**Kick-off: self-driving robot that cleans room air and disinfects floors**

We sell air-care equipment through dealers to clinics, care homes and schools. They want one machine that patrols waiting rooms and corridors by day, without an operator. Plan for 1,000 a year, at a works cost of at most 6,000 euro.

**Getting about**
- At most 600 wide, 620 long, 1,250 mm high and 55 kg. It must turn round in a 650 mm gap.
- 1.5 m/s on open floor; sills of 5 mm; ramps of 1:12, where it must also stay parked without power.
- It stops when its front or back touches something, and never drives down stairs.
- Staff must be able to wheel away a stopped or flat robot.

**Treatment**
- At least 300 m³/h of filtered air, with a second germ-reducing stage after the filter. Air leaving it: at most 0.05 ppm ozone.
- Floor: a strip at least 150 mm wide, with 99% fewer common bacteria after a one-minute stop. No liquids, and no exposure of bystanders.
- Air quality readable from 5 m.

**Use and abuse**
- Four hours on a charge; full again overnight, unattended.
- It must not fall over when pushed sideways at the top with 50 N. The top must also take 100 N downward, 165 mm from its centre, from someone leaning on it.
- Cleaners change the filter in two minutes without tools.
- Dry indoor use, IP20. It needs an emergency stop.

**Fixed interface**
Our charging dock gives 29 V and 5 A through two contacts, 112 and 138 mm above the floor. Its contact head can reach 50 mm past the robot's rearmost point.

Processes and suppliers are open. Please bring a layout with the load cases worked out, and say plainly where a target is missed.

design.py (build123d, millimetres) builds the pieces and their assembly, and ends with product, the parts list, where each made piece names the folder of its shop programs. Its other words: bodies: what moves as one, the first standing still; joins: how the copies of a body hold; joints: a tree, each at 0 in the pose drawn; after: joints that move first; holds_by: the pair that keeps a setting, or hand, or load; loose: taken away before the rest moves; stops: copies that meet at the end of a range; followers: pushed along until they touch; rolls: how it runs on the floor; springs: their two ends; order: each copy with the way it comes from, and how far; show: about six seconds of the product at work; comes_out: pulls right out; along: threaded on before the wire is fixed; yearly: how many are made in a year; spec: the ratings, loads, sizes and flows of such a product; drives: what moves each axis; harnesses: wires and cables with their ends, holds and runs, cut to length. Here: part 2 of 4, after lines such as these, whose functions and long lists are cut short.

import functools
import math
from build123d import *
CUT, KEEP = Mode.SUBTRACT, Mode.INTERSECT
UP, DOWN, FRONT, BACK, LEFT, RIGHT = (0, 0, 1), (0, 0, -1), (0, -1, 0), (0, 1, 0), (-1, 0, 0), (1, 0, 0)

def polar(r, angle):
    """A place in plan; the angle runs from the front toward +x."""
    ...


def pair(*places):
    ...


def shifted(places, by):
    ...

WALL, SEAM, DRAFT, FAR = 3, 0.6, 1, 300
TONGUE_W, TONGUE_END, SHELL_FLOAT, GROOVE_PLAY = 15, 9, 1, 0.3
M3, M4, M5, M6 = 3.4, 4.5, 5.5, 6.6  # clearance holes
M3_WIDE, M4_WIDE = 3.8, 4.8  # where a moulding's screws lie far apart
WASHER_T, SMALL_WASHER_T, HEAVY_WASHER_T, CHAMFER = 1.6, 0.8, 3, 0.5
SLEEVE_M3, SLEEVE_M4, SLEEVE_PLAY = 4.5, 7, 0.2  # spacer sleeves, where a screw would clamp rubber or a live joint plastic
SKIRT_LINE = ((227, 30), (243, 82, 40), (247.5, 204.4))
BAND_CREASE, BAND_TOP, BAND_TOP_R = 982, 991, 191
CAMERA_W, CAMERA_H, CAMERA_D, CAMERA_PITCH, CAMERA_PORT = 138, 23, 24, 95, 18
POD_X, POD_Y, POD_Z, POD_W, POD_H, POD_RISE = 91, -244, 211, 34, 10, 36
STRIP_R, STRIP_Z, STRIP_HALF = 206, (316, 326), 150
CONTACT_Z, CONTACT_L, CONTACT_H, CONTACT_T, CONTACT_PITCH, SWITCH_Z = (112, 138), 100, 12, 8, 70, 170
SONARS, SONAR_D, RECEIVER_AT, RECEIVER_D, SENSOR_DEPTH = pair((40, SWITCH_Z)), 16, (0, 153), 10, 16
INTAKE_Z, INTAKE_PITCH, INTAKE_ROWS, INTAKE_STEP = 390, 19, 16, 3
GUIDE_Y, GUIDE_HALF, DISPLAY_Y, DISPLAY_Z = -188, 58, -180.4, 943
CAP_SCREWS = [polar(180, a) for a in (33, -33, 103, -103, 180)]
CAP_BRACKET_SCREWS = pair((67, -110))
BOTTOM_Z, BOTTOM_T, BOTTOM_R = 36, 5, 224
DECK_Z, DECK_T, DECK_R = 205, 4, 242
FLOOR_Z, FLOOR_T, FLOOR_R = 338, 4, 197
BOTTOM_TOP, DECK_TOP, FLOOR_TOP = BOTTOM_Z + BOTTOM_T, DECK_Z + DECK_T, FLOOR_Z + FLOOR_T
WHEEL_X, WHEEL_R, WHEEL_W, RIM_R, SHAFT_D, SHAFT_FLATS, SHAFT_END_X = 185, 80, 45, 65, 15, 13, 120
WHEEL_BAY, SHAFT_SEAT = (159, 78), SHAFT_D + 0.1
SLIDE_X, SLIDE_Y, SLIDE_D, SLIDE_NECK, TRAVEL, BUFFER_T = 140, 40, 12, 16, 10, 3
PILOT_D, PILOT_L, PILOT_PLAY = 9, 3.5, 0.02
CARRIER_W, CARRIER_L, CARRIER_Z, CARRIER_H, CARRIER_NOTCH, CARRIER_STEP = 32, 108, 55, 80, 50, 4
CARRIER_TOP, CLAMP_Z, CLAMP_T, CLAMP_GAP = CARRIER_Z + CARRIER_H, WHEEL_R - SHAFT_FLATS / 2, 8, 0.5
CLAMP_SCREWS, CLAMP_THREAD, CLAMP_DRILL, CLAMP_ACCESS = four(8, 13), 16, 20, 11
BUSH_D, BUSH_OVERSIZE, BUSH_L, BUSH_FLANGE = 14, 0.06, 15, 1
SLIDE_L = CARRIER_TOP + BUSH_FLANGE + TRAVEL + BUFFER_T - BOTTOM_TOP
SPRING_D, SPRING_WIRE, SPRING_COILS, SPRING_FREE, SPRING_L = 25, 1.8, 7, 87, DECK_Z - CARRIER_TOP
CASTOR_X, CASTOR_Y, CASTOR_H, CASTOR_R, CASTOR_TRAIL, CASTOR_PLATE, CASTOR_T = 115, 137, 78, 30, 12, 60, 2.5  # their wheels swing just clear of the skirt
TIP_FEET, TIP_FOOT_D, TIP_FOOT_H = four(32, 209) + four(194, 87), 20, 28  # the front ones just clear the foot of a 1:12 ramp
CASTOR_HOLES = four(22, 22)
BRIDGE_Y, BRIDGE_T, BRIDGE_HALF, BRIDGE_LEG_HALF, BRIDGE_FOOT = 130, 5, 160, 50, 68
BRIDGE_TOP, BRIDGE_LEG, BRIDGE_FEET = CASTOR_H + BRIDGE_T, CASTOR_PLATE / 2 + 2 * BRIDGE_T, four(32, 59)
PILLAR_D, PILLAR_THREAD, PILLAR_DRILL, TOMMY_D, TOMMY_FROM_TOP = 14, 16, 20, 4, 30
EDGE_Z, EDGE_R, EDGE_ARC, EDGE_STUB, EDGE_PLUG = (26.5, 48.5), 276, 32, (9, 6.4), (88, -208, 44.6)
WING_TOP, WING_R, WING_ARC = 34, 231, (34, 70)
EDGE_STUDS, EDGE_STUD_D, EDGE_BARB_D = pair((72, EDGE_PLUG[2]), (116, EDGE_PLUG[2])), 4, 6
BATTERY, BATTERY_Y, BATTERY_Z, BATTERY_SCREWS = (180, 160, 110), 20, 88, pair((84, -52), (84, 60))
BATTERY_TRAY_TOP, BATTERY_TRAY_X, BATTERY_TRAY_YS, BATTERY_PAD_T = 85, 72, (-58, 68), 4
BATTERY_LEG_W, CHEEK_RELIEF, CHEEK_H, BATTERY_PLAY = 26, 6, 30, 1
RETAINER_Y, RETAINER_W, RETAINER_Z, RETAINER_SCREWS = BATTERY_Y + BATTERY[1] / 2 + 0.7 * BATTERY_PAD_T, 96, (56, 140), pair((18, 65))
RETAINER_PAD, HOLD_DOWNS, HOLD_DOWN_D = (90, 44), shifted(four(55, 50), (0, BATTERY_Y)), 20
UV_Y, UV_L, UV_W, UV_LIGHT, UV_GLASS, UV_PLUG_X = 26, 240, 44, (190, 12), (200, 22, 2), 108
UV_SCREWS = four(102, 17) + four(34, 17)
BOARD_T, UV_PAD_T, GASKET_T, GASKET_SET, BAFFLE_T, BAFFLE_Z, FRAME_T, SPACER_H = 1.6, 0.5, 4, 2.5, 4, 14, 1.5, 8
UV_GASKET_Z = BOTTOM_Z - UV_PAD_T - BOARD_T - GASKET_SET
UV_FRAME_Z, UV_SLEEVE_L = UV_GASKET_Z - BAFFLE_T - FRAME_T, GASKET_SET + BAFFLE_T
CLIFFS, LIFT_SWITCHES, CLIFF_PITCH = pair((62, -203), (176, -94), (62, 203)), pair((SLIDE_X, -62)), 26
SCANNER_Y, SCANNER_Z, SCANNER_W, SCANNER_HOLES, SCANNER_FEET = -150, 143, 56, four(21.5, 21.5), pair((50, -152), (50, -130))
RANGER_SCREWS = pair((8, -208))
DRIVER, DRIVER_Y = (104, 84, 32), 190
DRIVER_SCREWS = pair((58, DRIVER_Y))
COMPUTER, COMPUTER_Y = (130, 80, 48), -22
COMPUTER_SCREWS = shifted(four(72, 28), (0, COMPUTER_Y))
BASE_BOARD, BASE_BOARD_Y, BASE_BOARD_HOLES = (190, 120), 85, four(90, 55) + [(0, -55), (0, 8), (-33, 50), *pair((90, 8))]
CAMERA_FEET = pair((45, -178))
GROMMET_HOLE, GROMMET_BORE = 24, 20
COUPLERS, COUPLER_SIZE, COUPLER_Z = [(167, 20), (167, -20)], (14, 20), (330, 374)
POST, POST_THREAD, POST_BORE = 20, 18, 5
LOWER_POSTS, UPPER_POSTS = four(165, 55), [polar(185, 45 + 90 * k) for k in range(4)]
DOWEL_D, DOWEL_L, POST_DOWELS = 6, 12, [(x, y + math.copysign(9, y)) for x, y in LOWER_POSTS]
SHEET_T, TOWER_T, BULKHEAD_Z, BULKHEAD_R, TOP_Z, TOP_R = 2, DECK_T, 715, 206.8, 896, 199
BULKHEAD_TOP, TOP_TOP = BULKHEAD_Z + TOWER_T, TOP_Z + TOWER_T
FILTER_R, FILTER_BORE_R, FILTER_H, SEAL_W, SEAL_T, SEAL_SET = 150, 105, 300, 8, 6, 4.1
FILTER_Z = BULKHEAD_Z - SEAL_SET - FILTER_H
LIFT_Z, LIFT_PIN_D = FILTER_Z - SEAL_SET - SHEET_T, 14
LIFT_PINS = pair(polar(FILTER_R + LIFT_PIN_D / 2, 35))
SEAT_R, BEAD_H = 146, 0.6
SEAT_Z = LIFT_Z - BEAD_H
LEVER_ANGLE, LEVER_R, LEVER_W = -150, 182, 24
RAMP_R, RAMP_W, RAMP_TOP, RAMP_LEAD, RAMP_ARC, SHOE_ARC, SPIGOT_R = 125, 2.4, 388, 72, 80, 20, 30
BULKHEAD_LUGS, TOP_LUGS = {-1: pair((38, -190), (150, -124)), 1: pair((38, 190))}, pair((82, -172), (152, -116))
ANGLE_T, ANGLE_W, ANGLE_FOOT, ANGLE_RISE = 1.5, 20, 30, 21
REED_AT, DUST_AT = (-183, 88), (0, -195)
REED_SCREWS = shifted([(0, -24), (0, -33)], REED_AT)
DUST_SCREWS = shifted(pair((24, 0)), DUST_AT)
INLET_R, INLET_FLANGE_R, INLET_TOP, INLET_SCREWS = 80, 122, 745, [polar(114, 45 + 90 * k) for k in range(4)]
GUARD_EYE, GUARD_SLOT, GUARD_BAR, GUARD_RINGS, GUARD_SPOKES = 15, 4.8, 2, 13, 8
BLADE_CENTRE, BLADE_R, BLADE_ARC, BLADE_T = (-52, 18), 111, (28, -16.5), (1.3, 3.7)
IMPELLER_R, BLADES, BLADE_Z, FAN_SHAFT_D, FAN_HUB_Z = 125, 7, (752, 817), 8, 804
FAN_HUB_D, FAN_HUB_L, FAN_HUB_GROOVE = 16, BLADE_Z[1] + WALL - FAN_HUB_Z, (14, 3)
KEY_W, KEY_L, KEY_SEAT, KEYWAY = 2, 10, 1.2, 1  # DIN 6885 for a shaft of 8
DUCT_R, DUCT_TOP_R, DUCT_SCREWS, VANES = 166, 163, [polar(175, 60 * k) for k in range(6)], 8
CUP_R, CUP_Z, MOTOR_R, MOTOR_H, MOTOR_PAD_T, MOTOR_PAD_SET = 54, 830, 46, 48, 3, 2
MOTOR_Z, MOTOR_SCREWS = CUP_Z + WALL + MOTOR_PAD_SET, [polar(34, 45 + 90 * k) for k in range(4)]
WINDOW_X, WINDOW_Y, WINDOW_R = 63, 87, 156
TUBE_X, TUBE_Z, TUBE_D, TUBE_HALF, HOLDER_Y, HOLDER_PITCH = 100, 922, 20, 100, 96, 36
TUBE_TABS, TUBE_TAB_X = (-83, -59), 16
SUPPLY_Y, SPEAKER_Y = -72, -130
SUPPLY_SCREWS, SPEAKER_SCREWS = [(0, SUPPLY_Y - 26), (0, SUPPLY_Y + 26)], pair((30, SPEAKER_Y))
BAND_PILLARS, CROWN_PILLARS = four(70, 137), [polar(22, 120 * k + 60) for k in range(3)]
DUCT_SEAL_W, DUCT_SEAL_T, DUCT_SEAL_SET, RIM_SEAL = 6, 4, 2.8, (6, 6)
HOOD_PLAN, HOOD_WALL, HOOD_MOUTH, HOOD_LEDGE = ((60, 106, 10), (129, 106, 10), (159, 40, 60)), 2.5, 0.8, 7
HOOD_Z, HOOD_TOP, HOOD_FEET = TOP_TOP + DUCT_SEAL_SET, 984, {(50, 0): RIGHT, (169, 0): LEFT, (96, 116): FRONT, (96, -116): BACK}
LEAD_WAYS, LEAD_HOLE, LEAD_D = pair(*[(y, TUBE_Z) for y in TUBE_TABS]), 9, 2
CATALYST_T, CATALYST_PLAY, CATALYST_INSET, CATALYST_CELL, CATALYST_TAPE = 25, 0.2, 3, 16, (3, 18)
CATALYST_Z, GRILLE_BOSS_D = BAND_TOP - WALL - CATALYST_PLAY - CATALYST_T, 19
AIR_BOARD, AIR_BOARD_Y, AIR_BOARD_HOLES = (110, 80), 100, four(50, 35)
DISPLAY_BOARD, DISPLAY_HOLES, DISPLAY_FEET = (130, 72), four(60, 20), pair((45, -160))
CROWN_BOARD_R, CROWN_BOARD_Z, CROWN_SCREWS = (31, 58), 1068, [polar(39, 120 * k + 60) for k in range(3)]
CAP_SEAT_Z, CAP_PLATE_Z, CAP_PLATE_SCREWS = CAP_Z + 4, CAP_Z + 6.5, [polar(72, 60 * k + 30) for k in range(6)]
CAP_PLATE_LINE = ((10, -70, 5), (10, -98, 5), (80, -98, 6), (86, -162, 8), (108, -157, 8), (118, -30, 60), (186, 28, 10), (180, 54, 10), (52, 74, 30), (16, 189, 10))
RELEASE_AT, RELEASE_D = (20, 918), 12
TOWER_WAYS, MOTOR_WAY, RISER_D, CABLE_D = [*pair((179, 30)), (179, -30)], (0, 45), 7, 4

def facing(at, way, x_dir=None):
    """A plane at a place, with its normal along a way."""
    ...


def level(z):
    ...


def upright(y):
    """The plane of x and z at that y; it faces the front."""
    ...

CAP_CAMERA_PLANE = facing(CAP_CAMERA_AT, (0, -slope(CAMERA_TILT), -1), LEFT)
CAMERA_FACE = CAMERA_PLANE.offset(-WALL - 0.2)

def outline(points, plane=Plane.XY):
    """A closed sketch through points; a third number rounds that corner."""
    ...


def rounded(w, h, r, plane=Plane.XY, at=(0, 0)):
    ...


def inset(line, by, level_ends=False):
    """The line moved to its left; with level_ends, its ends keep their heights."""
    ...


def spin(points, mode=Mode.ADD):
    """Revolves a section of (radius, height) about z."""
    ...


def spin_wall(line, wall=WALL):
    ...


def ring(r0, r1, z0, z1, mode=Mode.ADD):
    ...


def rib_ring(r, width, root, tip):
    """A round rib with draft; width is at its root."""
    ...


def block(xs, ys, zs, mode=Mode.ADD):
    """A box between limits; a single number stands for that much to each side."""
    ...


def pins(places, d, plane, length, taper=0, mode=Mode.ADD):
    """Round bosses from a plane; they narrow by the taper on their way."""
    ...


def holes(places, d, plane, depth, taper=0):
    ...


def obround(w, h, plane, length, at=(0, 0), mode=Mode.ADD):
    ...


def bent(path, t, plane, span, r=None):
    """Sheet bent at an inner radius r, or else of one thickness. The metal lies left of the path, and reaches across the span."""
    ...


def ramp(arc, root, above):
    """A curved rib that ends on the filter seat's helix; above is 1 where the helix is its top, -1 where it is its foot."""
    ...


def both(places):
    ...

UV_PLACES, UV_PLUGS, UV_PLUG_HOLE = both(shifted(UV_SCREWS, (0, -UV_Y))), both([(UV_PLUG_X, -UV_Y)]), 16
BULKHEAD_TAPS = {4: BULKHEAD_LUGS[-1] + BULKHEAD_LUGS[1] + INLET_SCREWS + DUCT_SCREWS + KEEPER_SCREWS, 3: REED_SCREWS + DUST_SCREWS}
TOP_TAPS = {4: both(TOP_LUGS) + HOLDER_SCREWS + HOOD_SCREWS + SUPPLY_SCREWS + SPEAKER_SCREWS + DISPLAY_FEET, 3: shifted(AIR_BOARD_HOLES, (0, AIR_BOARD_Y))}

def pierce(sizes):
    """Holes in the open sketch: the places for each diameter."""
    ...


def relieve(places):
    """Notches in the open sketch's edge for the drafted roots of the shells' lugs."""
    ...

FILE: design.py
def tapped_rod(outside):
    """A turned rod with an M6 hole in each end, and a cross hole to hold it against the screws; outside runs from z = 0 to its length."""
    length, tip = outside[-1][1], PILLAR_DRILL + 1.5
    hole = [(0, tip), (2.5, PILLAR_DRILL), (2.5, PILLAR_THREAD), (3, PILLAR_THREAD), (3, 0)]
    with BuildPart() as part:
        spin([*hole, *outside, *[(r, length - z) for r, z in hole[::-1]]])
        holes([(0, length - TOMMY_FROM_TOP)], TOMMY_D, upright(PILLAR_D), 2 * PILLAR_D)
    return part.part


def pillar(length):
    r = PILLAR_D / 2
    return tapped_rod([(r - CHAMFER, 0), (r, CHAMFER), (r, length - CHAMFER), (r - CHAMFER, length)])


PILLAR_LENGTHS = {"lower": DECK_Z - BRIDGE_TOP, "upper": FLOOR_Z - DECK_TOP, "band": BAND_TOP - WALL - TOP_TOP, "crown": CAP_PLATE_Z - TOP_TOP}


def make_lower_pillar():
    return pillar(PILLAR_LENGTHS["lower"])


def make_upper_pillar():
    return pillar(PILLAR_LENGTHS["upper"])


def make_band_pillar():
    return pillar(PILLAR_LENGTHS["band"])


def make_crown_pillar():
    return pillar(PILLAR_LENGTHS["crown"])


SLIDE_PLAY, GUIDE_L = 0.08, DECK_Z - BOTTOM_TOP + 2 * PILOT_L


def make_guide():
    """A pilot at each end locates it in a reamed hole."""
    r, neck, pilot, shoulder = (SLIDE_D - SLIDE_PLAY) / 2, SLIDE_NECK / 2, (PILOT_D - PILOT_PLAY) / 2, PILOT_L + SLIDE_L
    end = [(pilot - CHAMFER, 0), (pilot, CHAMFER), (pilot, PILOT_L)]
    return tapped_rod([*end, (r - CHAMFER, PILOT_L), (r, PILOT_L + CHAMFER), (r, shoulder), (neck, shoulder), (neck, GUIDE_L - PILOT_L), *[(u, GUIDE_L - z) for u, z in end[::-1]]])


def make_carrier():
    """The steps at its ends keep the lift switch clear while the wheel follows the foot of a ramp."""
    bores, seat = [(0, SLIDE_Y), (0, -SLIDE_Y)], CLAMP_Z + CLAMP_GAP
    with BuildPart() as part:
        block(CARRIER_W / 2, CARRIER_L / 2, (CARRIER_Z, CARRIER_TOP))
        block(CARRIER_W, CARRIER_NOTCH / 2, (CARRIER_Z, seat), CUT)
        block(CARRIER_W, SHAFT_SEAT / 2, (CARRIER_Z, CLAMP_Z + SHAFT_FLATS), CUT)
        for end in (1, -1):
            block(CARRIER_W, (end * (CARRIER_L / 2 - CARRIER_STEP), end * CARRIER_L), (CARRIER_Z, CARRIER_Z + CARRIER_STEP), CUT)
        holes(bores, BUSH_D, level(CARRIER_Z), CARRIER_H)
        holes(bores, BUSH_D + 2 * CHAMFER, level(CARRIER_TOP), -CHAMFER, 45)
        holes(bores, BUSH_D + 2 * CHAMFER, level(CARRIER_Z), CHAMFER, 45)
        holes(CLAMP_SCREWS, 6, level(seat), CLAMP_THREAD)
        holes(CLAMP_SCREWS, 5, level(seat), CLAMP_DRILL)
    return part.part


def make_shaft_clamp():
    with BuildPart() as part:
        with BuildSketch(level(CLAMP_Z - CLAMP_T)):
            RectangleRounded(CARRIER_W + 3, CARRIER_NOTCH - 1, 3)
            pierce({M6: CLAMP_SCREWS})
        extrude(amount=CLAMP_T)
    return part.part


def washer(bore, d, t):
    with BuildPart() as part:
        ring(bore / 2, d / 2, 0, t)
    return part.part


def make_spring():
    return washer(SPRING_D - 2 * SPRING_WIRE, SPRING_D, SPRING_L)


def make_battery_tray():
    """It holds the battery above the castor bridge. The pack slides in from the back, between two cheeks and up to a stop."""
    x, foot, under = BATTERY_TRAY_X - SHEET_T, BATTERY_SCREWS[0][0] + 8, BATTERY_TRAY_TOP - SHEET_T
    (front, back), between = BATTERY_TRAY_YS, BATTERY_LEG_W + CHEEK_RELIEF
    stop, cheek = BATTERY_Y - BATTERY[1] / 2 - SHEET_T, BATTERY[0] / 2 + BATTERY_PLAY + SHEET_T
    with BuildPart() as part:
        block(x - 2 * SHEET_T, BATTERY_TRAY_YS, (under, BATTERY_TRAY_TOP))
        for y in (front + BATTERY_LEG_W, back):
            bent([(-foot, BOTTOM_TOP), (-x, BOTTOM_TOP), (-x, under), (x, under), (x, BOTTOM_TOP), (foot, BOTTOM_TOP)], SHEET_T, upright(y), (0, BATTERY_LEG_W))
        bent([(-cheek, BATTERY_Z + CHEEK_H), (-cheek, under), (cheek, under), (cheek, BATTERY_Z + CHEEK_H)], SHEET_T, Plane.XZ, (between - back, -between - front))
        bent([(stop, BATTERY_Z + CHEEK_H), (stop, under), (0, under)], SHEET_T, Plane.YZ, (10 - x, x - 10))
        holes(BATTERY_SCREWS, M5, level(BOTTOM_TOP), SHEET_T)
    return part.part


def make_battery_retainer():
    """It lies on the rear castor bridge. Two screws from behind draw it home, and its pad presses the pack against the tray's stop."""
    (foot, top), back = RETAINER_Z, BRIDGE_Y + BRIDGE_LEG
    with BuildPart() as part:
        bent([(RETAINER_Y, top), (RETAINER_Y, BRIDGE_TOP), (back, BRIDGE_TOP), (back, foot)], SHEET_T, Plane.YZ, (-RETAINER_W / 2, RETAINER_W / 2))
        holes(RETAINER_SCREWS, M6, upright(back), -SHEET_T)
    return part.part


def make_retainer_pad():
    with BuildPart() as part:
        extrude(rounded(*RETAINER_PAD, 4), BATTERY_PAD_T)
    return part.part


def make_battery_pad():
    front, back = BATTERY_TRAY_YS
    with BuildPart() as part:
        extrude(rounded(2 * BATTERY_TRAY_X - 10, back - front - 2, 4, level(BATTERY_TRAY_TOP), (0, (front + back) / 2)), BATTERY_PAD_T)
    return part.part


def make_scanner_shelf():
    leg, foot, top = SCANNER_W / 2 + 6, SCANNER_FEET[0][0] + 8, SCANNER_Z - SHEET_T
    with BuildPart() as part:
        bent([(-foot, BRIDGE_TOP), (-leg, BRIDGE_TOP), (-leg, top), (leg, top), (leg, BRIDGE_TOP), (foot, BRIDGE_TOP)], SHEET_T, upright(SCANNER_Y), (-SCANNER_W / 2, SCANNER_W / 2))
        holes(SCANNER_FEET, M4, level(BRIDGE_TOP), SHEET_T)
        holes(shifted(SCANNER_HOLES, (0, SCANNER_Y)), M3, level(top), SHEET_T)
    return part.part


CAMERA_HOLES = pair((CAMERA_PITCH / 2, 0))


def behind_camera(face, depth, y):
    """Two points (y, z) of a bracket behind a camera: its free edge, and where it reaches y."""
    edge = face.from_local_coords((0, -9, -depth))
    return (edge.Y, edge.Z), (y, edge.Z + (y - edge.Y) * face.y_dir.Z / face.y_dir.Y)


def make_camera_bracket():
    y = CAMERA_FEET[0][1]
    with BuildPart() as part:
        bent([*behind_camera(CAMERA_FACE, CAMERA_D + SHEET_T, y - 14), (y - 14, DECK_TOP), (y + 8, DECK_TOP)], SHEET_T, Plane.YZ, (-55, 55))
        holes(CAMERA_FEET, M4, level(DECK_TOP), SHEET_T)
        holes(CAMERA_HOLES, M3, CAMERA_FACE.offset(-CAMERA_D), -SHEET_T)
    return part.part


def make_cap_camera_bracket():
    x, y = CAP_BRACKET_SCREWS[0]
    with BuildPart() as part:
        bent([*behind_camera(CAP_CAMERA_PLANE, CAMERA_D, y - 14), (y - 14, CAP_PLATE_Z), (y + 7, CAP_PLATE_Z)], ANGLE_T, Plane.YZ, (-x - 7, x + 7))
        extrude(rounded(70, 60, 3, CAP_CAMERA_PLANE, (0, 42)), -50, mode=CUT)
        holes(CAP_BRACKET_SCREWS, M3, level(CAP_PLATE_Z), ANGLE_T)
        holes(CAMERA_HOLES, M3, CAP_CAMERA_PLANE.offset(-CAMERA_D), -ANGLE_T)
    return part.part


def uv_layer(z, t, window, hole=M3):
    with BuildPart() as part:
        with BuildSketch(level(z)):
            RectangleRounded(UV_L, UV_W, 3)
            if window:
                RectangleRounded(*window, 2, mode=CUT)
            pierce({hole: UV_SCREWS})
        extrude(amount=t)
    return part.part


UV_LIP = (UV_GLASS[0] + 6, UV_GLASS[1] + 3.5)


def make_uv_board():
    return uv_layer(0, BOARD_T, None)


def make_uv_pad():
    """It insulates the board from the bottom plate, and passes its heat on."""
    with BuildPart() as part:
        add(uv_layer(BOTTOM_Z - UV_PAD_T, UV_PAD_T, None))
        holes([(UV_PLUG_X, 0)], UV_PLUG_HOLE, level(BOTTOM_Z), -UV_PAD_T)
    return part.part


def make_uv_gasket():
    """Soft sponge: it takes all of the squeeze, so the thin frame stays flat between its screws."""
    return uv_layer(UV_GASKET_Z - (GASKET_T - GASKET_SET) / 2, GASKET_T, UV_LIGHT, SLEEVE_M3 + SLEEVE_PLAY)


def make_uv_frame():
    return uv_layer(UV_FRAME_Z, FRAME_T, (UV_LIP[0] + 1, UV_LIP[1] + 1))


def make_uv_baffle():
    under = UV_GASKET_Z - BAFFLE_T
    with BuildPart() as part:
        add(uv_layer(under, BAFFLE_T, UV_LIGHT, SLEEVE_M3 + SLEEVE_PLAY))
        extrude(rounded(*UV_LIP, 4, facing((0, 0, under), DOWN)), under - BAFFLE_Z, taper=DRAFT)
        extrude(rounded(UV_LIP[0] - 3, UV_LIP[1] - 3, 2.5, level(BAFFLE_Z)), under - BAFFLE_Z, taper=DRAFT, mode=CUT)
        block(UV_GLASS[0] / 2 + 0.2, UV_GLASS[1] / 2 + 0.2, (UV_GASKET_Z - UV_GLASS[2] + 0.4, UV_GASKET_Z), CUT)
    return part.part


# Tower frame and air path

POST_SECTION = [(u * c - v * s, u * s + v * c) for c, s in ((1, 0), (0, 1), (-1, 0), (0, -1))
                for u, v in ((10, -9), (10, -3.1), (8.2, -3.1), (8.2, -5.5), (7, -5.5), (4.6, -3.1), (4.6, 3.1), (7, 5.5), (8.2, 5.5), (8.2, 3.1), (10, 3.1), (10, 9))]  # 20 x 20, slot 6
POST_LENGTHS = {"lower": BULKHEAD_Z - FLOOR_TOP, "upper": TOP_Z - BULKHEAD_TOP}


def post(length):
    with BuildPart() as part:
        extrude(outline(POST_SECTION), length)
        holes([(0, 0)], POST_BORE, level(0), length)
        holes([(0, 0)], 6, level(0), POST_THREAD)
        holes([(0, 0)], 6, level(length), -POST_THREAD)
    return part.part


def make_lower_post():
    return post(POST_LENGTHS["lower"])


def make_upper_post():
    return post(POST_LENGTHS["upper"])


def make_bulkhead():
    with BuildPart() as part:
        with BuildSketch(level(BULKHEAD_Z)):
            Circle(BULKHEAD_R)
            pierce({2 * FILTER_BORE_R - 6: [(0, 0)], GROMMET_HOLE: TOWER_WAYS, M6: LOWER_POSTS + UPPER_POSTS, **BULKHEAD_TAPS})
        extrude(amount=TOWER_T)
    return part.part


def make_top_plate():
    with BuildSketch() as windows:
        with Locations(*pair((WINDOW_X + 60, 0))):
            Rectangle(120, 2 * WINDOW_Y)
        Circle(WINDOW_R, mode=KEEP)
        fillet(windows.vertices(), 8)
    with BuildPart() as part:
        with BuildSketch(level(TOP_Z)):
            Circle(TOP_R)
            add(windows.sketch, mode=CUT)
            pierce({GROMMET_HOLE: [*TOWER_WAYS, MOTOR_WAY], M6: UPPER_POSTS + BAND_PILLARS + CROWN_PILLARS, **TOP_TAPS})
            relieve(both(TOP_LUGS))
        extrude(amount=TOWER_T)
    return part.part


def make_cap_plate():
    """Its five arms reach the lid's screws, and carry whoever leans on the cap."""
    with BuildPart() as part:
        with BuildSketch(level(CAP_PLATE_Z)):
            add(outline([*CAP_PLATE_LINE, *[(-x, y, r) for x, y, r in CAP_PLATE_LINE[::-1]]]))
            pierce({GROMMET_HOLE: [(0, 0)], M6: CROWN_PILLARS, M4: CAP_PLATE_SCREWS, M3_WIDE: CAP_SCREWS})
        extrude(amount=TOWER_T)
    return part.part


def make_angle():
    """Keeper of a door magnet, or fixing of the front shell. Its outer corner is the origin."""
    with BuildPart() as part:
        bent([(-ANGLE_FOOT - 7, 0), (0, 0), (0, ANGLE_RISE + 5)], ANGLE_T, Plane.YZ, (-ANGLE_W / 2, ANGLE_W / 2))
        holes([(0, -ANGLE_FOOT)], M4, level(0), ANGLE_T)
        obround(M4 + 2 * SHELL_FLOAT, M4, facing((0, 0, ANGLE_RISE), FRONT, UP), ANGLE_T, mode=CUT)
    return part.part


def make_filter_seat():
    """Its lever turns it up three ramps. Its bead slides under the lift plate, which squeezes the filter's seals without turning."""
    under, deep, rim = SEAT_Z - WALL, 18, SEAT_R - 4
    shoe, (x, y) = ramp(SHOE_ARC, under, -1), polar(LEVER_R, LEVER_ANGLE)
    with BuildPart() as part:
        ring(0, SEAT_R, under, SEAT_Z)
        ring(RAMP_R - 1.5, RAMP_R + 1.5, SEAT_Z, LIFT_Z)
        extrude(rounded(44, LEVER_W + 2, 1, facing((x, y, under), UP, (x, y, 0)), (-19, 0)), WALL)
        grip = facing((x, y, under), DOWN, (x, y, 0))
        extrude(rounded(42, LEVER_W, 0, grip, (-19.7, 0)), deep, taper=0.6)
        extrude(rounded(38, LEVER_W - 4, 1, grip.offset(deep), (-19.7, 0)), deep, dir=UP, taper=0.6, mode=CUT)
        rib_ring(SPIGOT_R + 1.1, 2, under, under - deep)
        rib_ring(rim, 2.2, under, under - deep)
        for k in range(3):
            at = polar(RAMP_R, 90 - SHOE_ARC / 2 + 120 * k)
            extrude(rounded(rim - RAMP_R, 2, 0, facing((*at, under), DOWN, (*at, 0)), ((rim - RAMP_R) / 2, 0)), 12, taper=0.6)
        with PolarLocations(0, 3):
            add(shoe)
    return part.part


def make_lift_plate():
    with BuildPart() as part:
        with BuildSketch(level(LIFT_Z)) as plate:
            Circle(FILTER_R)
            with Locations(*LIFT_PINS):
                Circle(LIFT_PIN_D / 2 + 5)
            fillet(plate.vertices().filter_by(lambda v: Vector(v).length < FILTER_R + 1), 5)
            pierce({LIFT_PIN_D - 0.2: LIFT_PINS})
        extrude(amount=SHEET_T)
    return part.part


def make_filter_seal():
    return washer(2 * RAMP_R - SEAL_W, 2 * RAMP_R + SEAL_W, SEAL_T)


def make_fan_guard():
    with BuildSketch() as slots:
        for k in reversed(range(GUARD_RINGS)):
            r = GUARD_EYE + k * (GUARD_SLOT + GUARD_BAR)
            Circle(r + GUARD_SLOT)
            Circle(r, mode=CUT)
        with PolarLocations(INLET_FLANGE_R / 2, GUARD_SPOKES):
            Rectangle(INLET_FLANGE_R, WALL, mode=CUT)
    with BuildPart() as part:
        with BuildSketch(level(BULKHEAD_TOP)):
            Circle(INLET_FLANGE_R)
            add(slots.sketch, mode=CUT)
            pierce({M4: INLET_SCREWS})
        extrude(amount=WALL)
    return part.part


INLET_Z = BULKHEAD_TOP + WALL
INLET_LINE = ((INLET_R - 1, INLET_TOP), (INLET_R, INLET_Z, 20), (INLET_FLANGE_R, INLET_Z))
SHROUD_LINE = ((INLET_R + 7, BLADE_Z[0] - 12), (INLET_R + 7.4, BLADE_Z[0] - 2.5, 4), (IMPELLER_R, BLADE_Z[0] - 2.5))


def make_inlet_ring():
    with BuildPart() as part:
        spin_wall(INLET_LINE)
        holes(INLET_SCREWS, M4, level(INLET_Z), WALL)
    return part.part


def make_impeller_shroud():
    tip, = shifted([polar(BLADE_R + BLADE_T[0] / 2, BLADE_ARC[1])], BLADE_CENTRE)
    with BuildPart() as part:
        spin_wall(SHROUD_LINE, 2.5)
        rib_ring(math.hypot(*tip) + 0.8, 1.4, BLADE_Z[0], BLADE_Z[0] + 1.5)  # centres the blades for welding, with 0.1 of play
    return part.part


def hub_line():
    r, (groove_d, groove_w) = FAN_HUB_D / 2, FAN_HUB_GROOVE
    half = [(r, 0), (r, (FAN_HUB_L - groove_w) / 2), (groove_d / 2, (FAN_HUB_L - groove_w) / 2)]
    return [*half, *[(u, FAN_HUB_L - z) for u, z in half[::-1]]]


def make_impeller_hub():
    """Knurled and grooved, and moulded into the impeller. The nut clamps it against the shaft's shoulder, and a key drives it."""
    bore = FAN_SHAFT_D / 2
    with BuildPart() as part:
        spin([(bore, CHAMFER), (bore + CHAMFER, 0), *hub_line(), (bore + CHAMFER, FAN_HUB_L), (bore, FAN_HUB_L - CHAMFER)])
        block((0, bore + KEYWAY), KEY_W / 2, (0, FAN_HUB_L), CUT)
    return part.part


def make_impeller():
    """Backward-curved blades for turning anticlockwise, seen from above. With its shroud welded on, it is balanced to G6.3 by paring the back plate's rim."""
    def section(z, t, longer=0):
        angles = BLADE_ARC[0] + longer, 0, BLADE_ARC[1] - longer
        arcs = [[(x, y, z) for x, y in shifted([polar(BLADE_R + side * t / 2, angle) for angle in angles], BLADE_CENTRE)] for side in (1, -1)]
        return Face(Wire([Edge.make_three_point_arc(*arcs[0]), Edge.make_line(arcs[0][2], arcs[1][2]), Edge.make_three_point_arc(*arcs[1][::-1]), Edge.make_line(arcs[1][0], arcs[0][0])]))

    top = BLADE_Z[1] + WALL
    with BuildPart() as blade:
        loft([section(BLADE_Z[0], BLADE_T[0]), section(BLADE_Z[1], BLADE_T[1], 0.6)], ruled=True)
    with BuildPart() as part:
        ring(0, IMPELLER_R, BLADE_Z[1], top)
        with PolarLocations(0, BLADES):
            add(blade.part)
        pins([(0, 0)], FAN_HUB_D + 2 * WALL, level(BLADE_Z[1]), FAN_HUB_Z + 1 - BLADE_Z[1], DRAFT)
        spin([(r, FAN_HUB_Z + z) for r, z in [(0, 0), *hub_line(), (0, FAN_HUB_L)]], CUT)
    return part.part


DUCT_TOP, CUP_TOP = TOP_Z - DUCT_SEAL_SET, TOP_Z - 4
DUCT_LINE, CUP_LINE = ((DUCT_R, BULKHEAD_TOP), (DUCT_TOP_R, DUCT_TOP)), ((12, CUP_Z), (CUP_R - 1.5, CUP_Z, 4), (CUP_R, CUP_TOP))


def make_fan_duct():
    """Its vanes take the swirl out of the air, and carry the motor's cup."""
    with BuildPart() as vane:
        extrude(outline([(-1, CUP_TOP - 30), (1, CUP_TOP - 30), (1.35, CUP_TOP), (-1.35, CUP_TOP)], upright(2 - CUP_R)), DUCT_TOP_R - CUP_R + 0.5)
    with BuildPart() as part:
        spin_wall(DUCT_LINE)
        spin_wall(CUP_LINE)
        with PolarLocations(0, VANES):
            add(vane.part)
        for x, y in DUCT_SCREWS:
            extrude(rounded(17, 14, 1, facing((x, y, BULKHEAD_TOP), UP, (x, y, 0)), (-2.5, 0)), 4)
        holes(DUCT_SCREWS, M4_WIDE, level(BULKHEAD_TOP), 4)
        holes(MOTOR_SCREWS, SLEEVE_M4 + SLEEVE_PLAY, level(CUP_Z), WALL)
    return part.part


def make_duct_seal():
    bore = 2 * (DUCT_TOP_R - WALL) - 1
    return washer(bore, bore + 2 * DUCT_SEAL_W, DUCT_SEAL_T)


def make_motor_pad():
    with BuildPart() as part:
        with BuildSketch(level(CUP_Z + WALL)):
            Circle(MOTOR_R - 2)
            pierce({40: [(0, 0)], SLEEVE_M4 + SLEEVE_PLAY: MOTOR_SCREWS})
        extrude(amount=MOTOR_PAD_T)
    return part.part


TUBE_LUG = (12, 6)


def make_tube_holder():
    with BuildPart() as part:
        extrude(rounded(HOLDER_PITCH + 12, 16, 3, level(TOP_TOP)), WALL)
        extrude(rounded(24, WALL, 1, level(TOP_TOP + WALL)), TUBE_Z + 10 - TOP_TOP - WALL, taper=0.6)
        extrude(rounded(TUBE_LUG[0] + 0.4, TUBE_LUG[1] + 0.4, 0, upright(WALL), (0, TUBE_Z)), 2 * WALL, mode=CUT)
        holes(pair((HOLDER_PITCH / 2, 0)), M4, level(TOP_TOP), WALL)
    return part.part


def hood_plan(grow):
    """The inside of the right plasma hood at its foot, grown by so much."""
    corners = [*[(x, -y, r) for x, y, r in HOOD_PLAN], *HOOD_PLAN[::-1]]
    return inset([corners[-1], *corners, corners[0]], -grow)[1:-1]


def hood_section(grow, z):
    return outline(hood_plan(grow), level(z))


def hood_room():
    with BuildPart() as part:
        extrude(hood_section(0, HOOD_Z), CATALYST_Z - HOOD_WALL - HOOD_Z, taper=DRAFT)
    return part.part


def make_plasma_hood():
    """The closed way from a window of the top plate, past a plasma tube, to the catalyst on its ledge. It serves on either side; the spare lead holes are plugged."""
    with BuildPart() as part:
        extrude(hood_section(HOOD_WALL, HOOD_Z), HOOD_TOP - HOOD_Z, taper=DRAFT)
        for (x, y), way in HOOD_FEET.items():
            extrude(rounded(18, 12, 2, facing((x, y, HOOD_Z), UP, way), (3, 0)), WALL)
        pins(HOOD_FEET, 9, level(HOOD_Z), -DUCT_SEAL_SET, DRAFT)  # they set the seal's squeeze
        add(hood_room(), mode=CUT)
        extrude(hood_section(-HOOD_MOUTH, HOOD_TOP), CATALYST_Z - HOOD_TOP, taper=DRAFT, mode=CUT)
        extrude(hood_section(-HOOD_LEDGE, CATALYST_Z), -HOOD_WALL, mode=CUT)
        holes(HOOD_FEET, M4, level(TOP_TOP), DUCT_SEAL_SET + WALL)
        holes(LEAD_WAYS, LEAD_HOLE, Plane.YZ, TUBE_X)
    return part.part


def hood_ring(inner, outer, z, height):
    with BuildPart() as part:
        extrude(hood_section(outer, z), height)
        extrude(hood_section(inner, z), height, mode=CUT)
    return part.part


HOOD_SEAL = ((HOOD_WALL - DUCT_SEAL_W) / 2, (HOOD_WALL + DUCT_SEAL_W) / 2)


def make_hood_seal():
    return hood_ring(*HOOD_SEAL, TOP_TOP, DUCT_SEAL_T)

def make_display_bracket():
    y, (x, rise) = DISPLAY_Y + SPACER_H, DISPLAY_HOLES[2]
    with BuildPart() as part:
        bent([(y, DISPLAY_Z + rise + 7), (y, TOP_TOP), (DISPLAY_FEET[0][1] + 7, TOP_TOP)], ANGLE_T, Plane.YZ, (-x - 6, x + 6))
        extrude(rounded(2 * x - 14, 100, 4, upright(y), (0, TOP_TOP + 62)), -ANGLE_T, mode=CUT)
        holes(shifted(DISPLAY_HOLES, (0, DISPLAY_Z)), M3, upright(y), -ANGLE_T)
        holes(DISPLAY_FEET, M4, level(TOP_TOP), ANGLE_T)
    return part.part


# Circuit boards, bare

BOARD_HOLE, BOARD_CORNER = 3.2, 3
BASE_SOCKETS = {"J1": (74, 50), "J2": (-62, 50), "J3": (-37, 38), "J4": (-76, 50), "J5": (-46, 18), "J6": (84, -7.5), "J7": (84, -23), "J8": (-84, -12),
                "J9": (81, -41), "J10": (-84, -34), "J11": (-78, 30), "J12": (68, -52), "J13": (-68, -52), "J14": (84, 20), "J15": (-84, 20), "J16": (40, -52), "J17": (-78, 40)}
AIR_SOCKETS = {"J1": (46, 12), "J2": (0, -32), "J3": (18, -32), "J4": (-20, -32), "J5": (-47, -16), "J6": (-47, 12), "J7": (-22, 32), "J8": (32, -32)}
DISPLAY_SOCKET, CROWN_SOCKET_ANGLE = (0, 27), 120
CROWN_SOCKET = polar(41, CROWN_SOCKET_ANGLE)
TOWER_NETS = ("TREAT", "TOWER", "CANH", "STOP_A", "KEY", "GND", "GND", "CANL", "STOP_B", "RELEASE")


def board(size, places):
    with BuildPart() as part:
        with BuildSketch():
            RectangleRounded(*size, BOARD_CORNER)
            pierce({BOARD_HOLE: places})
        extrude(amount=BOARD_T)
    return part.part


def make_base_board():
    return board(BASE_BOARD, BASE_BOARD_HOLES)


def make_air_board():
    return board(AIR_BOARD, AIR_BOARD_HOLES)


def make_display_board():
    return board(DISPLAY_BOARD, DISPLAY_HOLES)


def make_crown_board():
    with BuildPart() as part:
        ring(*CROWN_BOARD_R, 0, BOARD_T)
        holes(CROWN_SCREWS, BOARD_HOLE, level(0), BOARD_T)
    return part.part


# Bought units

AXLE = facing((0, 0, 0), RIGHT)
HUB_BEARING_X, HUB_BEARING_D, HUB_BEARING_W = 11, 32, 9
CLIFF_H, DUST, REED, SUPPLY, SPEAKER, STOP_DEPTH = 12, (38, 21, -50), (12, 18, -27), (70, 40, 26), (46, 42, 18), 30
RANGER_PLUG, STRIP_PLUG = (0, -199, DECK_TOP + 10), (148.5, STRIP_HALF + 1, STRIP_Z[0] + 1)
DRIVER_TOP, COMPUTER_FRONT, COMPUTER_PORT_Z = DECK_TOP + DRIVER[2], COMPUTER_Y - COMPUTER[1] / 2, DECK_TOP + 28

# Plugs: width, thickness and depth of what goes into the socket
PLUGS = {"JST XH 2": (7.3, 5.7, 5), "JST XH 4": (12.3, 5.7, 5), "JST PH 2": (5.8, 4.5, 4.5), "JST PH 3": (7.8, 4.5, 4.5), "JST PH 4": (9.8, 4.5, 4.5), "JST PH 5": (11.8, 4.5, 4.5), "JST PH 7": (15.8, 4.5, 4.5),
         "JST ZH 3": (6, 3.4, 3), "JST GH 4": (6.2, 4.2, 3), "XT60": (13.5, 6.2, 8), "XT30": (10.2, 5.2, 6), "MR30": (11.7, 5.5, 6), "Micro-Fit 2x5": (15.9, 6.9, 6), "USB-A": (12, 4.5, 12), "USB-C": (8.3, 2.5, 6.5)}

# Sockets of the bought units: plug, mouth, way out, way of the pin row
PORTS = {
    "battery": ("XT60", (70, BATTERY_Y + BATTERY[1] / 2, 170), BACK, RIGHT),
    "driver supply": ("XT30", (0, DRIVER_Y - 30, DRIVER_TOP), UP, BACK),
    "driver bus": ("JST PH 5", (-40, DRIVER_Y - 32, DRIVER_TOP), UP, RIGHT),
    **{f"driver {hand} {job}": (kind, (side * (DRIVER[0] / 2 - 8), DRIVER_Y + dy, DRIVER_TOP), UP, BACK)
       for hand, side in (("right", 1), ("left", -1)) for job, kind, dy in (("phases", "MR30", -8), ("brake", "JST XH 2", 8), ("encoder", "JST PH 7", 26))},
    "cliff": ("JST PH 3", (0, 0, BOTTOM_TOP + CLIFF_H), UP, RIGHT),
    "lift": ("JST ZH 3", (0, 0, BOTTOM_TOP + CLIFF_H), UP, RIGHT),
    "edge": ("JST PH 2", EDGE_PLUG, BACK, RIGHT),
    "sonar": ("JST PH 3", (0, 0, -SENSOR_DEPTH), DOWN, RIGHT),
    "receiver": ("JST ZH 3", (0, 0, -SENSOR_DEPTH), DOWN, RIGHT),
    "range": ("JST PH 3", RANGER_PLUG, UP, RIGHT),
    "strip": ("JST PH 2", STRIP_PLUG, DOWN, RIGHT),
    "scanner": ("USB-C", (0, SCANNER_W / 2, SCANNER_Z + 13), BACK, RIGHT),
    "camera": ("USB-C", (0, CAMERA_H / 2, -CAMERA_PORT), BACK, RIGHT),
    "computer supply": ("JST XH 4", (COMPUTER[0] / 2, COMPUTER_Y + 22, COMPUTER_PORT_Z), RIGHT, BACK),
    "computer cap": ("USB-A", (COMPUTER[0] / 2, COMPUTER_Y, COMPUTER_PORT_Z), RIGHT, BACK),
    "computer camera": ("USB-A", (30, COMPUTER_FRONT, COMPUTER_PORT_Z), FRONT, RIGHT),
    "computer scanner": ("USB-A", (-50, COMPUTER_FRONT, COMPUTER_PORT_Z), FRONT, RIGHT),
    **{f"{job} {end}": (kind, (0, 0, z), way, BACK) for job, kind in (("tower", "Micro-Fit 2x5"), ("USB", "USB-C")) for end, z, way in zip(("under", "over"), COUPLER_Z, (DOWN, UP))},
    "dust": ("JST GH 4", (DUST_AT[0], DUST_AT[1] + DUST[1] / 2, BULKHEAD_Z - 16), BACK, RIGHT),
    "door": ("JST PH 2", (REED_AT[0], REED_AT[1] - REED[1], BULKHEAD_Z - 21), FRONT, RIGHT),
    "plasma": ("JST XH 2", (24, SUPPLY_Y + SUPPLY[1] / 2, TOP_TOP + 10), BACK, RIGHT),
    "speaker": ("JST PH 2", (15, SPEAKER_Y + SPEAKER[1] / 2, TOP_TOP + 10), BACK, RIGHT),
    "release": ("JST PH 2", (0, 0, -SENSOR_DEPTH), DOWN, RIGHT),
    "feed": ("JST PH 3", (0, 0, -SENSOR_DEPTH), DOWN, RIGHT),
    "stop": ("JST XH 4", (0, 0, -STOP_DEPTH), DOWN, RIGHT),
}


def sockets(unit):
    """Cuts the sockets of one unit."""
    for name, (kind, at, out, row) in PORTS.items():
        if name.split()[0] == unit:
            w, t, depth = PLUGS[kind]
            extrude(rounded(w + 0.4, t + 0.4, 0, facing(at, out, row)), depth + 0.2, dir=-Vector(out), mode=CUT)


def make_hub_stator():
    """Wound stator on the fixed shaft. The origin is the wheel's middle, and the shaft points to -x."""
    end = SHAFT_END_X - WHEEL_X
    with BuildPart() as part:
        with BuildSketch(AXLE.offset(-9)):
            Circle(RIM_R - 9)
            with PolarLocations(RIM_R - 17, 27):
                Rectangle(18, 3, mode=CUT)
        extrude(amount=18)
        pins([(0, 0)], SHAFT_D + 4, AXLE.offset(-HUB_BEARING_X), 2 * HUB_BEARING_X)
        pins([(0, 0)], SHAFT_D, AXLE.offset(end), HUB_BEARING_X + HUB_BEARING_W - 1 - end)
        for side in (1, -1):
            block((end, SLIDE_X + CARRIER_W / 2 + 2 - WHEEL_X), SHAFT_D, (side * SHAFT_FLATS / 2, side * SHAFT_D), CUT)
    return part.part


def make_hub_brake():
    """Springs close it whenever its coil has no current."""
    with BuildPart() as part:
        pins([(0, 0)], 90, AXLE.offset(-9), -8.5)
        holes([(0, 0)], HUB_BEARING_D + 12, AXLE.offset(-9), -8.5)
    return part.part


def make_hub_rotor():
    half, seat = WHEEL_W / 2 - 0.5, HUB_BEARING_X + HUB_BEARING_W
    with BuildPart() as part:
        pins([(0, 0)], 2 * RIM_R, AXLE.offset(-half), 2 * half)
        pins([(0, 0)], 2 * RIM_R - 16, AXLE.offset(4 - half), 2 * half - 8, mode=CUT)
        for side in (1, -1):
            pins([(0, 0)], HUB_BEARING_D + 8, AXLE.offset(side * HUB_BEARING_X), side * HUB_BEARING_W)
        holes([(0, 0)], HUB_BEARING_D, AXLE.offset(-seat), 2 * seat)
        holes([(0, 0)], SHAFT_D + 10, AXLE, -half)
    return part.part


def make_tyre():
    with BuildPart() as part:
        revolve(outline([(-WHEEL_W / 2, RIM_R), (WHEEL_W / 2, RIM_R), (WHEEL_W / 2, WHEEL_R, 8), (-WHEEL_W / 2, WHEEL_R, 8)]), Axis.X)
    return part.part


RACE_Z, CASTOR_W = 71, 22


def make_castor_plate():
    with BuildPart() as part:
        extrude(rounded(CASTOR_PLATE, CASTOR_PLATE - 2, 6, level(CASTOR_H)), -CASTOR_T)
        spin([(0, RACE_Z - 5), (7, RACE_Z - 5), (7, RACE_Z - 3.6), (5, RACE_Z - 3.6), (5, RACE_Z), (20, RACE_Z), (20, CASTOR_H - 1), (0, CASTOR_H - 1)])
        holes(CASTOR_HOLES, M5, level(CASTOR_H), -CASTOR_T)
    return part.part


def make_castor_fork():
    cheek = [(-15, RACE_Z - 1), (CASTOR_TRAIL - 6, CASTOR_R - 8, 5), (CASTOR_TRAIL + 9, CASTOR_R - 8, 5), (15, RACE_Z - 1)]
    half = CASTOR_W / 2 + 0.3
    with BuildPart() as part:
        ring(5.05, 21, RACE_Z - 3.5, RACE_Z)
        for side in (1, -1):
            extrude(outline(cheek, Plane.YZ.offset(side * half)), 2, dir=(side, 0, 0))
        pins([(CASTOR_TRAIL, CASTOR_R)], 7.9, Plane.YZ.offset(-half - 4), 2 * half + 8)
    return part.part


def make_castor_wheel():
    with BuildPart() as part:
        revolve(outline([(-CASTOR_W / 2, 4), (CASTOR_W / 2, 4), (CASTOR_W / 2, CASTOR_R, 5), (-CASTOR_W / 2, CASTOR_R, 5)]), Axis.X)
    return part.part


def make_tip_foot():
    with BuildPart() as part:
        spin([(0, -TIP_FOOT_H), (TIP_FOOT_D / 2, -TIP_FOOT_H, 6), (TIP_FOOT_D / 2, 0), (3, 0), (3, BOTTOM_T + 1), (0, BOTTOM_T + 1)])
    return part.part


def make_dowel():
    r, lead = DOWEL_D / 2, DOWEL_D / 10
    with BuildPart() as part:
        spin([(0, 0), (r - lead, 0), (r, lead), (r, DOWEL_L - lead), (r - lead, DOWEL_L), (0, DOWEL_L)])
    return part.part


def make_bush():
    with BuildPart() as part:
        ring(SLIDE_D / 2, (BUSH_D + BUSH_OVERSIZE) / 2, BUSH_FLANGE - BUSH_L, 0)
        ring(SLIDE_D / 2, 10, 0, BUSH_FLANGE)
    return part.part


def make_battery():
    with BuildPart() as part:
        extrude(rounded(*BATTERY[:2], 6, level(BATTERY_Z), (0, BATTERY_Y)), BATTERY[2])
        sockets("battery")
    return part.part


def make_quartz_window():
    with BuildPart() as part:
        block(UV_GLASS[0] / 2, UV_GLASS[1] / 2, (UV_GASKET_Z + 0.4 - UV_GLASS[2], UV_GASKET_Z + 0.4))
    return part.part


def boxed(unit, size, at, z, screws, hole, flange=2):
    """A cased unit on a flange that its screws go through; a negative height hangs it under z."""
    xs, ys = zip(*screws)
    with BuildPart() as part:
        extrude(rounded(*size[:2], 2, level(z), at), size[2])
        block((min(xs) - hole, max(xs) + hole), (min(ys) - hole, max(ys) + hole), (z, z + math.copysign(flange, size[2])))
        holes(screws, hole, level(z), size[2])
        sockets(unit)
    return part.part


def floor_sensor(unit):
    return boxed(unit, (18, 12, CLIFF_H), (0, 0), BOTTOM_TOP, pair((CLIFF_PITCH / 2, 0)), M3)


def make_cliff_sensor():
    return floor_sensor("cliff")


def make_lift_switch():
    """Its output falls when the wheel hangs free, and when its lead breaks."""
    with BuildPart() as part:
        add(floor_sensor("lift"))
        pins([(0, BOTTOM_TOP + 7)], 8, upright(6), -0.5)
    return part.part


def skirt_foot(z):
    (r0, z0), (r1, z1, _) = SKIRT_LINE[:2]
    return r0 + (r1 - r0) * (z - z0) / (z1 - z0), z


def edge_ring(r, top, corner):
    """A section of the safety edge, all round: it lies against the skirt's foot, with a lip under its rim."""
    rim_r, rim_z = SKIRT_LINE[0]
    spin([(rim_r - 2.5, rim_z), (rim_r - 2.5, EDGE_Z[0]), (r, EDGE_Z[0], corner), (r, top, corner), skirt_foot(top), (rim_r, rim_z)])


def make_safety_edge():
    """A soft bumper whose contact closes at a touch. Its nose stands out beyond shells and sensor pods, and its slim wings run on past the drive wheels' tracks.
    Its socket and four barbed studs reach through the skirt."""
    flank = [polar(WING_R - 15, WING_ARC[0]), polar(WING_R, WING_ARC[0]), (*polar(EDGE_R + 2, EDGE_ARC), 14), polar(FAR + 10, EDGE_ARC - 26)]
    with BuildPart() as nose:
        edge_ring(EDGE_R, EDGE_Z[1], 9)
        extrude(outline([(0, 0), *[(-p[0], *p[1:]) for p in flank], *flank[::-1]]), EDGE_Z[1], dir=UP, mode=KEEP)
    with BuildPart() as part:
        edge_ring(WING_R, WING_TOP, 2.5)
        extrude(outline([(0, 0), polar(2 * FAR, -WING_ARC[1]), polar(2 * FAR, 0), polar(2 * FAR, WING_ARC[1])]), EDGE_Z[1], mode=KEEP)
        add(nose.part)
        for x, z in EDGE_STUDS:
            inside = upright(-math.sqrt((skirt_foot(z)[0] - WALL - 0.5) ** 2 - (abs(x) + EDGE_BARB_D / 2) ** 2))
            pins([(x, z)], EDGE_STUD_D, inside, 15)
            pins([(x, z)], EDGE_BARB_D, inside, -4, 20)
        extrude(rounded(*EDGE_STUB, 1, facing(EDGE_PLUG, FRONT)), 10)
        sockets("edge")
    return part.part


def panel_sensor(unit, d):
    """It snaps into a cover's wall, and faces +z."""
    with BuildPart() as part:
        spin([(0, -SENSOR_DEPTH), (d / 2, -SENSOR_DEPTH), (d / 2, 0), (d / 2 + 1.5, 0), (d / 2 + 1.5, 2, 1), (0, 2)])
        extrude(outline([(-d / 2, -WALL - 4), (d / 2, -WALL - 4), (d / 2 + 0.5, -WALL), (-d / 2 - 0.5, -WALL)], upright(0.8)), 1.6)
        sockets(unit)
    return part.part


def make_brake_socket():
    """A carried 24 V battery plugs in here. Its plug opens a contact inside, which parts the flat pack from the release button."""
    with BuildPart() as part:
        add(panel_sensor("feed", RELEASE_D))
        holes([(0, 0)], 5.6, level(2), -9.5)
        pins([(0, 0)], 2, level(-8), 8.5)
    return part.part


def make_motor_driver():
    return boxed("driver", DRIVER, (0, DRIVER_Y), DECK_TOP, DRIVER_SCREWS, M4)


def make_computer():
    with BuildPart() as part:
        add(boxed("computer", COMPUTER, (0, COMPUTER_Y), DECK_TOP, COMPUTER_SCREWS, M4))
        with Locations((0, COMPUTER_Y, DECK_TOP + COMPUTER[2])), GridLocations(8, 0, 15, 1):
            Box(5, COMPUTER[1], 16, mode=CUT)
    return part.part


def make_dust_sensor():
    """Its inlet faces the top slot of the front shell's middle column."""
    with BuildPart() as part:
        add(boxed("dust", DUST, DUST_AT, BULKHEAD_Z, DUST_SCREWS, M3))
        holes([(DUST_AT[0], INTAKE_Z + (INTAKE_ROWS - 1) * INTAKE_PITCH)], 10, upright(DUST_AT[1] - DUST[1] / 2), -4)
    return part.part


def make_door_switch():
    with BuildPart() as part:
        add(boxed("door", REED, (REED_AT[0], REED_AT[1] - REED[1] / 2), BULKHEAD_Z, REED_SCREWS, M3))
        block((REED_AT[0] - M3, REED_AT[0] + M3), (REED_SCREWS[0][1] + 3, REED_AT[1] - 3), (BULKHEAD_Z - 2, BULKHEAD_Z))
    return part.part


def make_plasma_supply():
    return boxed("plasma", SUPPLY, (0, SUPPLY_Y), TOP_TOP, SUPPLY_SCREWS, M4)


def make_speaker():
    with BuildPart() as part:
        add(boxed("speaker", SPEAKER, (0, SPEAKER_Y), TOP_TOP, SPEAKER_SCREWS, M4))
        holes([(0, SPEAKER_Y)], 36, level(TOP_TOP + SPEAKER[2]), -4, 70)
    return part.part


def make_scanner():
    with BuildPart() as part:
        extrude(rounded(SCANNER_W, SCANNER_W, 6, level(SCANNER_Z)), 26)
        spin([(0, SCANNER_Z + 26), (SCANNER_W / 2 - 1, SCANNER_Z + 26), (SCANNER_W / 2 - 2, DECK_Z - 4, 3), (0, DECK_Z - 4)])
        holes(SCANNER_HOLES, 3, level(SCANNER_Z), 6)
        sockets("scanner")
    return part.part


def make_depth_camera():
    """It looks along +z from its face at z = 0."""
    with BuildPart() as part:
        obround(CAMERA_W, CAMERA_H, Plane.XY, -CAMERA_D)
        obround(CAMERA_W - 5, CAMERA_H - 5, Plane.XY, -0.6, mode=CUT)
        holes([(-32, 0), (-10, 0), (32, 0)], 12, Plane.XY, -2.5, 40)
        holes([(21, -3), (-53, 0), (53, 0)], 3, Plane.XY, -1.5)
        holes(CAMERA_HOLES, 3, level(-CAMERA_D), 6)
        sockets("camera")
    return part.part


def make_range_sensor():
    with BuildPart() as part:
        block(12.5, (POD_Y + 2.5, RANGER_PLUG[1] + 4), (DECK_TOP, DECK_TOP + 4))
        block(6, (RANGER_PLUG[1] - 4, RANGER_PLUG[1] + 4), (DECK_TOP, RANGER_PLUG[2]))
        holes(pair((7, POD_Z)), 2.6, upright(POD_Y), -3.5)
        holes(RANGER_SCREWS, M3, level(DECK_TOP), 4)
        sockets("range")
    return part.part


def make_light_strip():
    x, y, z = STRIP_PLUG
    with BuildPart() as part:
        ring(STRIP_R, STRIP_R + 2, *STRIP_Z)
        block((0, FAR), STRIP_HALF - 1, STRIP_Z, KEEP)
        block((x - 4, x + 4), (y - 4, y + 4), (z, z + 8))
        sockets("strip")
    return part.part


def coupler(unit):
    w, l = COUPLER_SIZE
    with BuildPart() as part:
        extrude(rounded(w, l, 1, level(COUPLER_Z[0])), COUPLER_Z[1] - COUPLER_Z[0])
        extrude(rounded(w + 5, l + 5, 1, level(FLOOR_TOP)), 2)
        extrude(outline([(-w / 2, FLOOR_Z - 4), (w / 2, FLOOR_Z - 4), (w / 2 + 0.7, FLOOR_Z), (-w / 2 - 0.7, FLOOR_Z)], upright(3)), 6)
        sockets(unit)
    return part.part


def make_contact_strip():
    with BuildPart() as part:
        extrude(rounded(CONTACT_T, CONTACT_H, 2, Plane.YZ, (CONTACT_T / 2, 0)), CONTACT_L / 2, both=True)
        holes(pair((CONTACT_PITCH / 2, 0)), 4, upright(0), -CONTACT_T)
    return part.part


def make_power_switch():
    with BuildPart() as part:
        block(9.5, 6.35, (-11, 0))
        block(10.5, 7.5, (0, 2))
        extrude(outline([(-8.3, 2), (8.3, 2), (8.3, 5.1), (-8.3, 3.1)], upright(5)), 10)
        for side in (1, -1):
            block((side * 3.1, side * 3.9), 2.4, (-17.1, -11))
    return part.part


def make_stop_button():
    with BuildPart() as part:
        spin([(0, -14), (11, -14), (11, 0), (15, 0), (15, 6), (10, 6), (10, 13), (20, 13), (20, 22, 5), (0, 24)])
    return part.part


def make_stop_contacts():
    with BuildPart() as part:
        extrude(rounded(30, 30, 5, level(-WALL)), WALL - STOP_DEPTH)
        holes([(0, 0)], 22, level(-WALL), -13)
        sockets("stop")
    return part.part


def make_filter():
    pleats = [polar(FILTER_BORE_R + 1 + 26 * (k % 2), 3 * k) for k in range(120)]
    with BuildPart() as part:
        ring(0, FILTER_R - 2, FILTER_Z + 6, FILTER_Z + FILTER_H - 6)
        extrude(outline(pleats, level(FILTER_Z)), FILTER_H, mode=CUT)
        ring(FILTER_BORE_R, FILTER_R, FILTER_Z, FILTER_Z + 6)
        ring(FILTER_BORE_R, FILTER_R, FILTER_Z + FILTER_H - 6, FILTER_Z + FILTER_H)
    return part.part


def make_catalyst():
    """Honeycomb that breaks down the plasma's ozone: a hood's only way out."""
    with BuildSketch(level(CATALYST_Z)) as cells:
        with Locations(((HOOD_PLAN[0][0] + HOOD_PLAN[-1][0]) / 2, 0)), GridLocations(CATALYST_CELL, CATALYST_CELL, 6, 13):
            Rectangle(CATALYST_CELL - 1, CATALYST_CELL - 1)
        add(hood_section(-HOOD_LEDGE, 0), mode=KEEP)
    with BuildPart() as part:
        extrude(hood_section(-CATALYST_INSET, CATALYST_Z), CATALYST_T)
        extrude(cells.sketch, CATALYST_T, dir=UP, mode=CUT)
    return part.part


def make_catalyst_seal():
    return hood_ring(-CATALYST_INSET, CATALYST_TAPE[0] - CATALYST_INSET, CATALYST_Z + 1, CATALYST_TAPE[1])


def make_bulkhead_seal():
    """The shells close on it, and it parts the intake from all that lies behind the fan."""
    return washer(2 * BULKHEAD_R, 2 * (BULKHEAD_R + RIM_SEAL[0]), RIM_SEAL[1])


def make_fan_motor():
    with BuildPart() as part:
        spin([(6.05, 0), (MOTOR_R, 0, 2), (MOTOR_R, MOTOR_H, 2), (0, MOTOR_H), (0, MOTOR_H - 3), (6.05, MOTOR_H - 3), (6.05, MOTOR_H - 11.9), (24.5, MOTOR_H - 11.9), (24.5, 11.9), (6.05, 11.9)])
        holes(MOTOR_SCREWS, 4, level(0), 8)
    return part.part


FAN_THREAD_Z = (FAN_HUB_Z + 1, FAN_HUB_Z - 12)


def make_fan_key():
    with BuildPart() as part:
        obround(KEY_L, KEY_W, facing((FAN_SHAFT_D / 2 - KEY_SEAT, 0, FAN_HUB_Z + FAN_HUB_L / 2), RIGHT, UP), KEY_W)
    return part.part


def make_fan_rotor():
    shoulder, top, r = BLADE_Z[1] + WALL, MOTOR_Z + MOTOR_H, FAN_SHAFT_D / 2 - 0.015
    with BuildPart() as part:
        spin([(0, FAN_THREAD_Z[1]), (3, FAN_THREAD_Z[1]), (3, FAN_THREAD_Z[0]), (r - CHAMFER, FAN_THREAD_Z[0]), (r, FAN_THREAD_Z[0] + CHAMFER), (r, shoulder), (6, shoulder),
              (6, MOTOR_Z + 12), (24, MOTOR_Z + 12), (24, top - 12), (6, top - 12), (6, top - 4), (0, top - 4)])
        add(make_fan_key(), mode=CUT)
    return part.part


def make_plasma_tube():
    """Quartz tube in its earthed mesh, with two end caps; its tabs point to -x."""
    body = HOLDER_Y - WALL / 2 - 0.1
    with BuildPart() as part:
        pins([(0, 0)], TUBE_D, upright(body), 2 * body)
        for side in (1, -1):
            pins([(0, 0)], TUBE_D + 3, upright(side * body), side * 18)
        block(TUBE_LUG[0] / 2, TUBE_HALF, TUBE_LUG[1] / 2)
        for y in TUBE_TABS:
            block((-TUBE_TAB_X - 3, 0), (y - 2.4, y + 2.4), 0.4)
    return part.part


def grommet(bore, hole=GROMMET_HOLE, t=DECK_T, lip=1.5):
    r, edge = hole / 2, 0.9 if bore else 0
    with BuildPart() as part:
        spin([(bore / 2, -2, edge), (r + lip, -2, 1), (r + lip, 0), (r, 0), (r, t), (r + lip, t), (r + lip, t + 2, 1), (bore / 2, t + 2, edge)])
    return part.part


MOUNT_H = 5


def make_tie_mount():
    with BuildPart() as part:
        block(9.5, 9.5, (0, 1.5))
        block(4, 5, (0, MOUNT_H))
        block(5, 2.5, (1.5, 3.5), CUT)
    return part.part


BUTTON_HEADS = {3: (5.7, 1.65, 2), 4: (7.6, 2.2, 2.5), 5: (9.5, 2.75, 3), 6: (10.5, 3.3, 4)}
TAPPING_HEADS = {2.9: (5.5, 2.4), 3.9: (7.4, 3.2)}
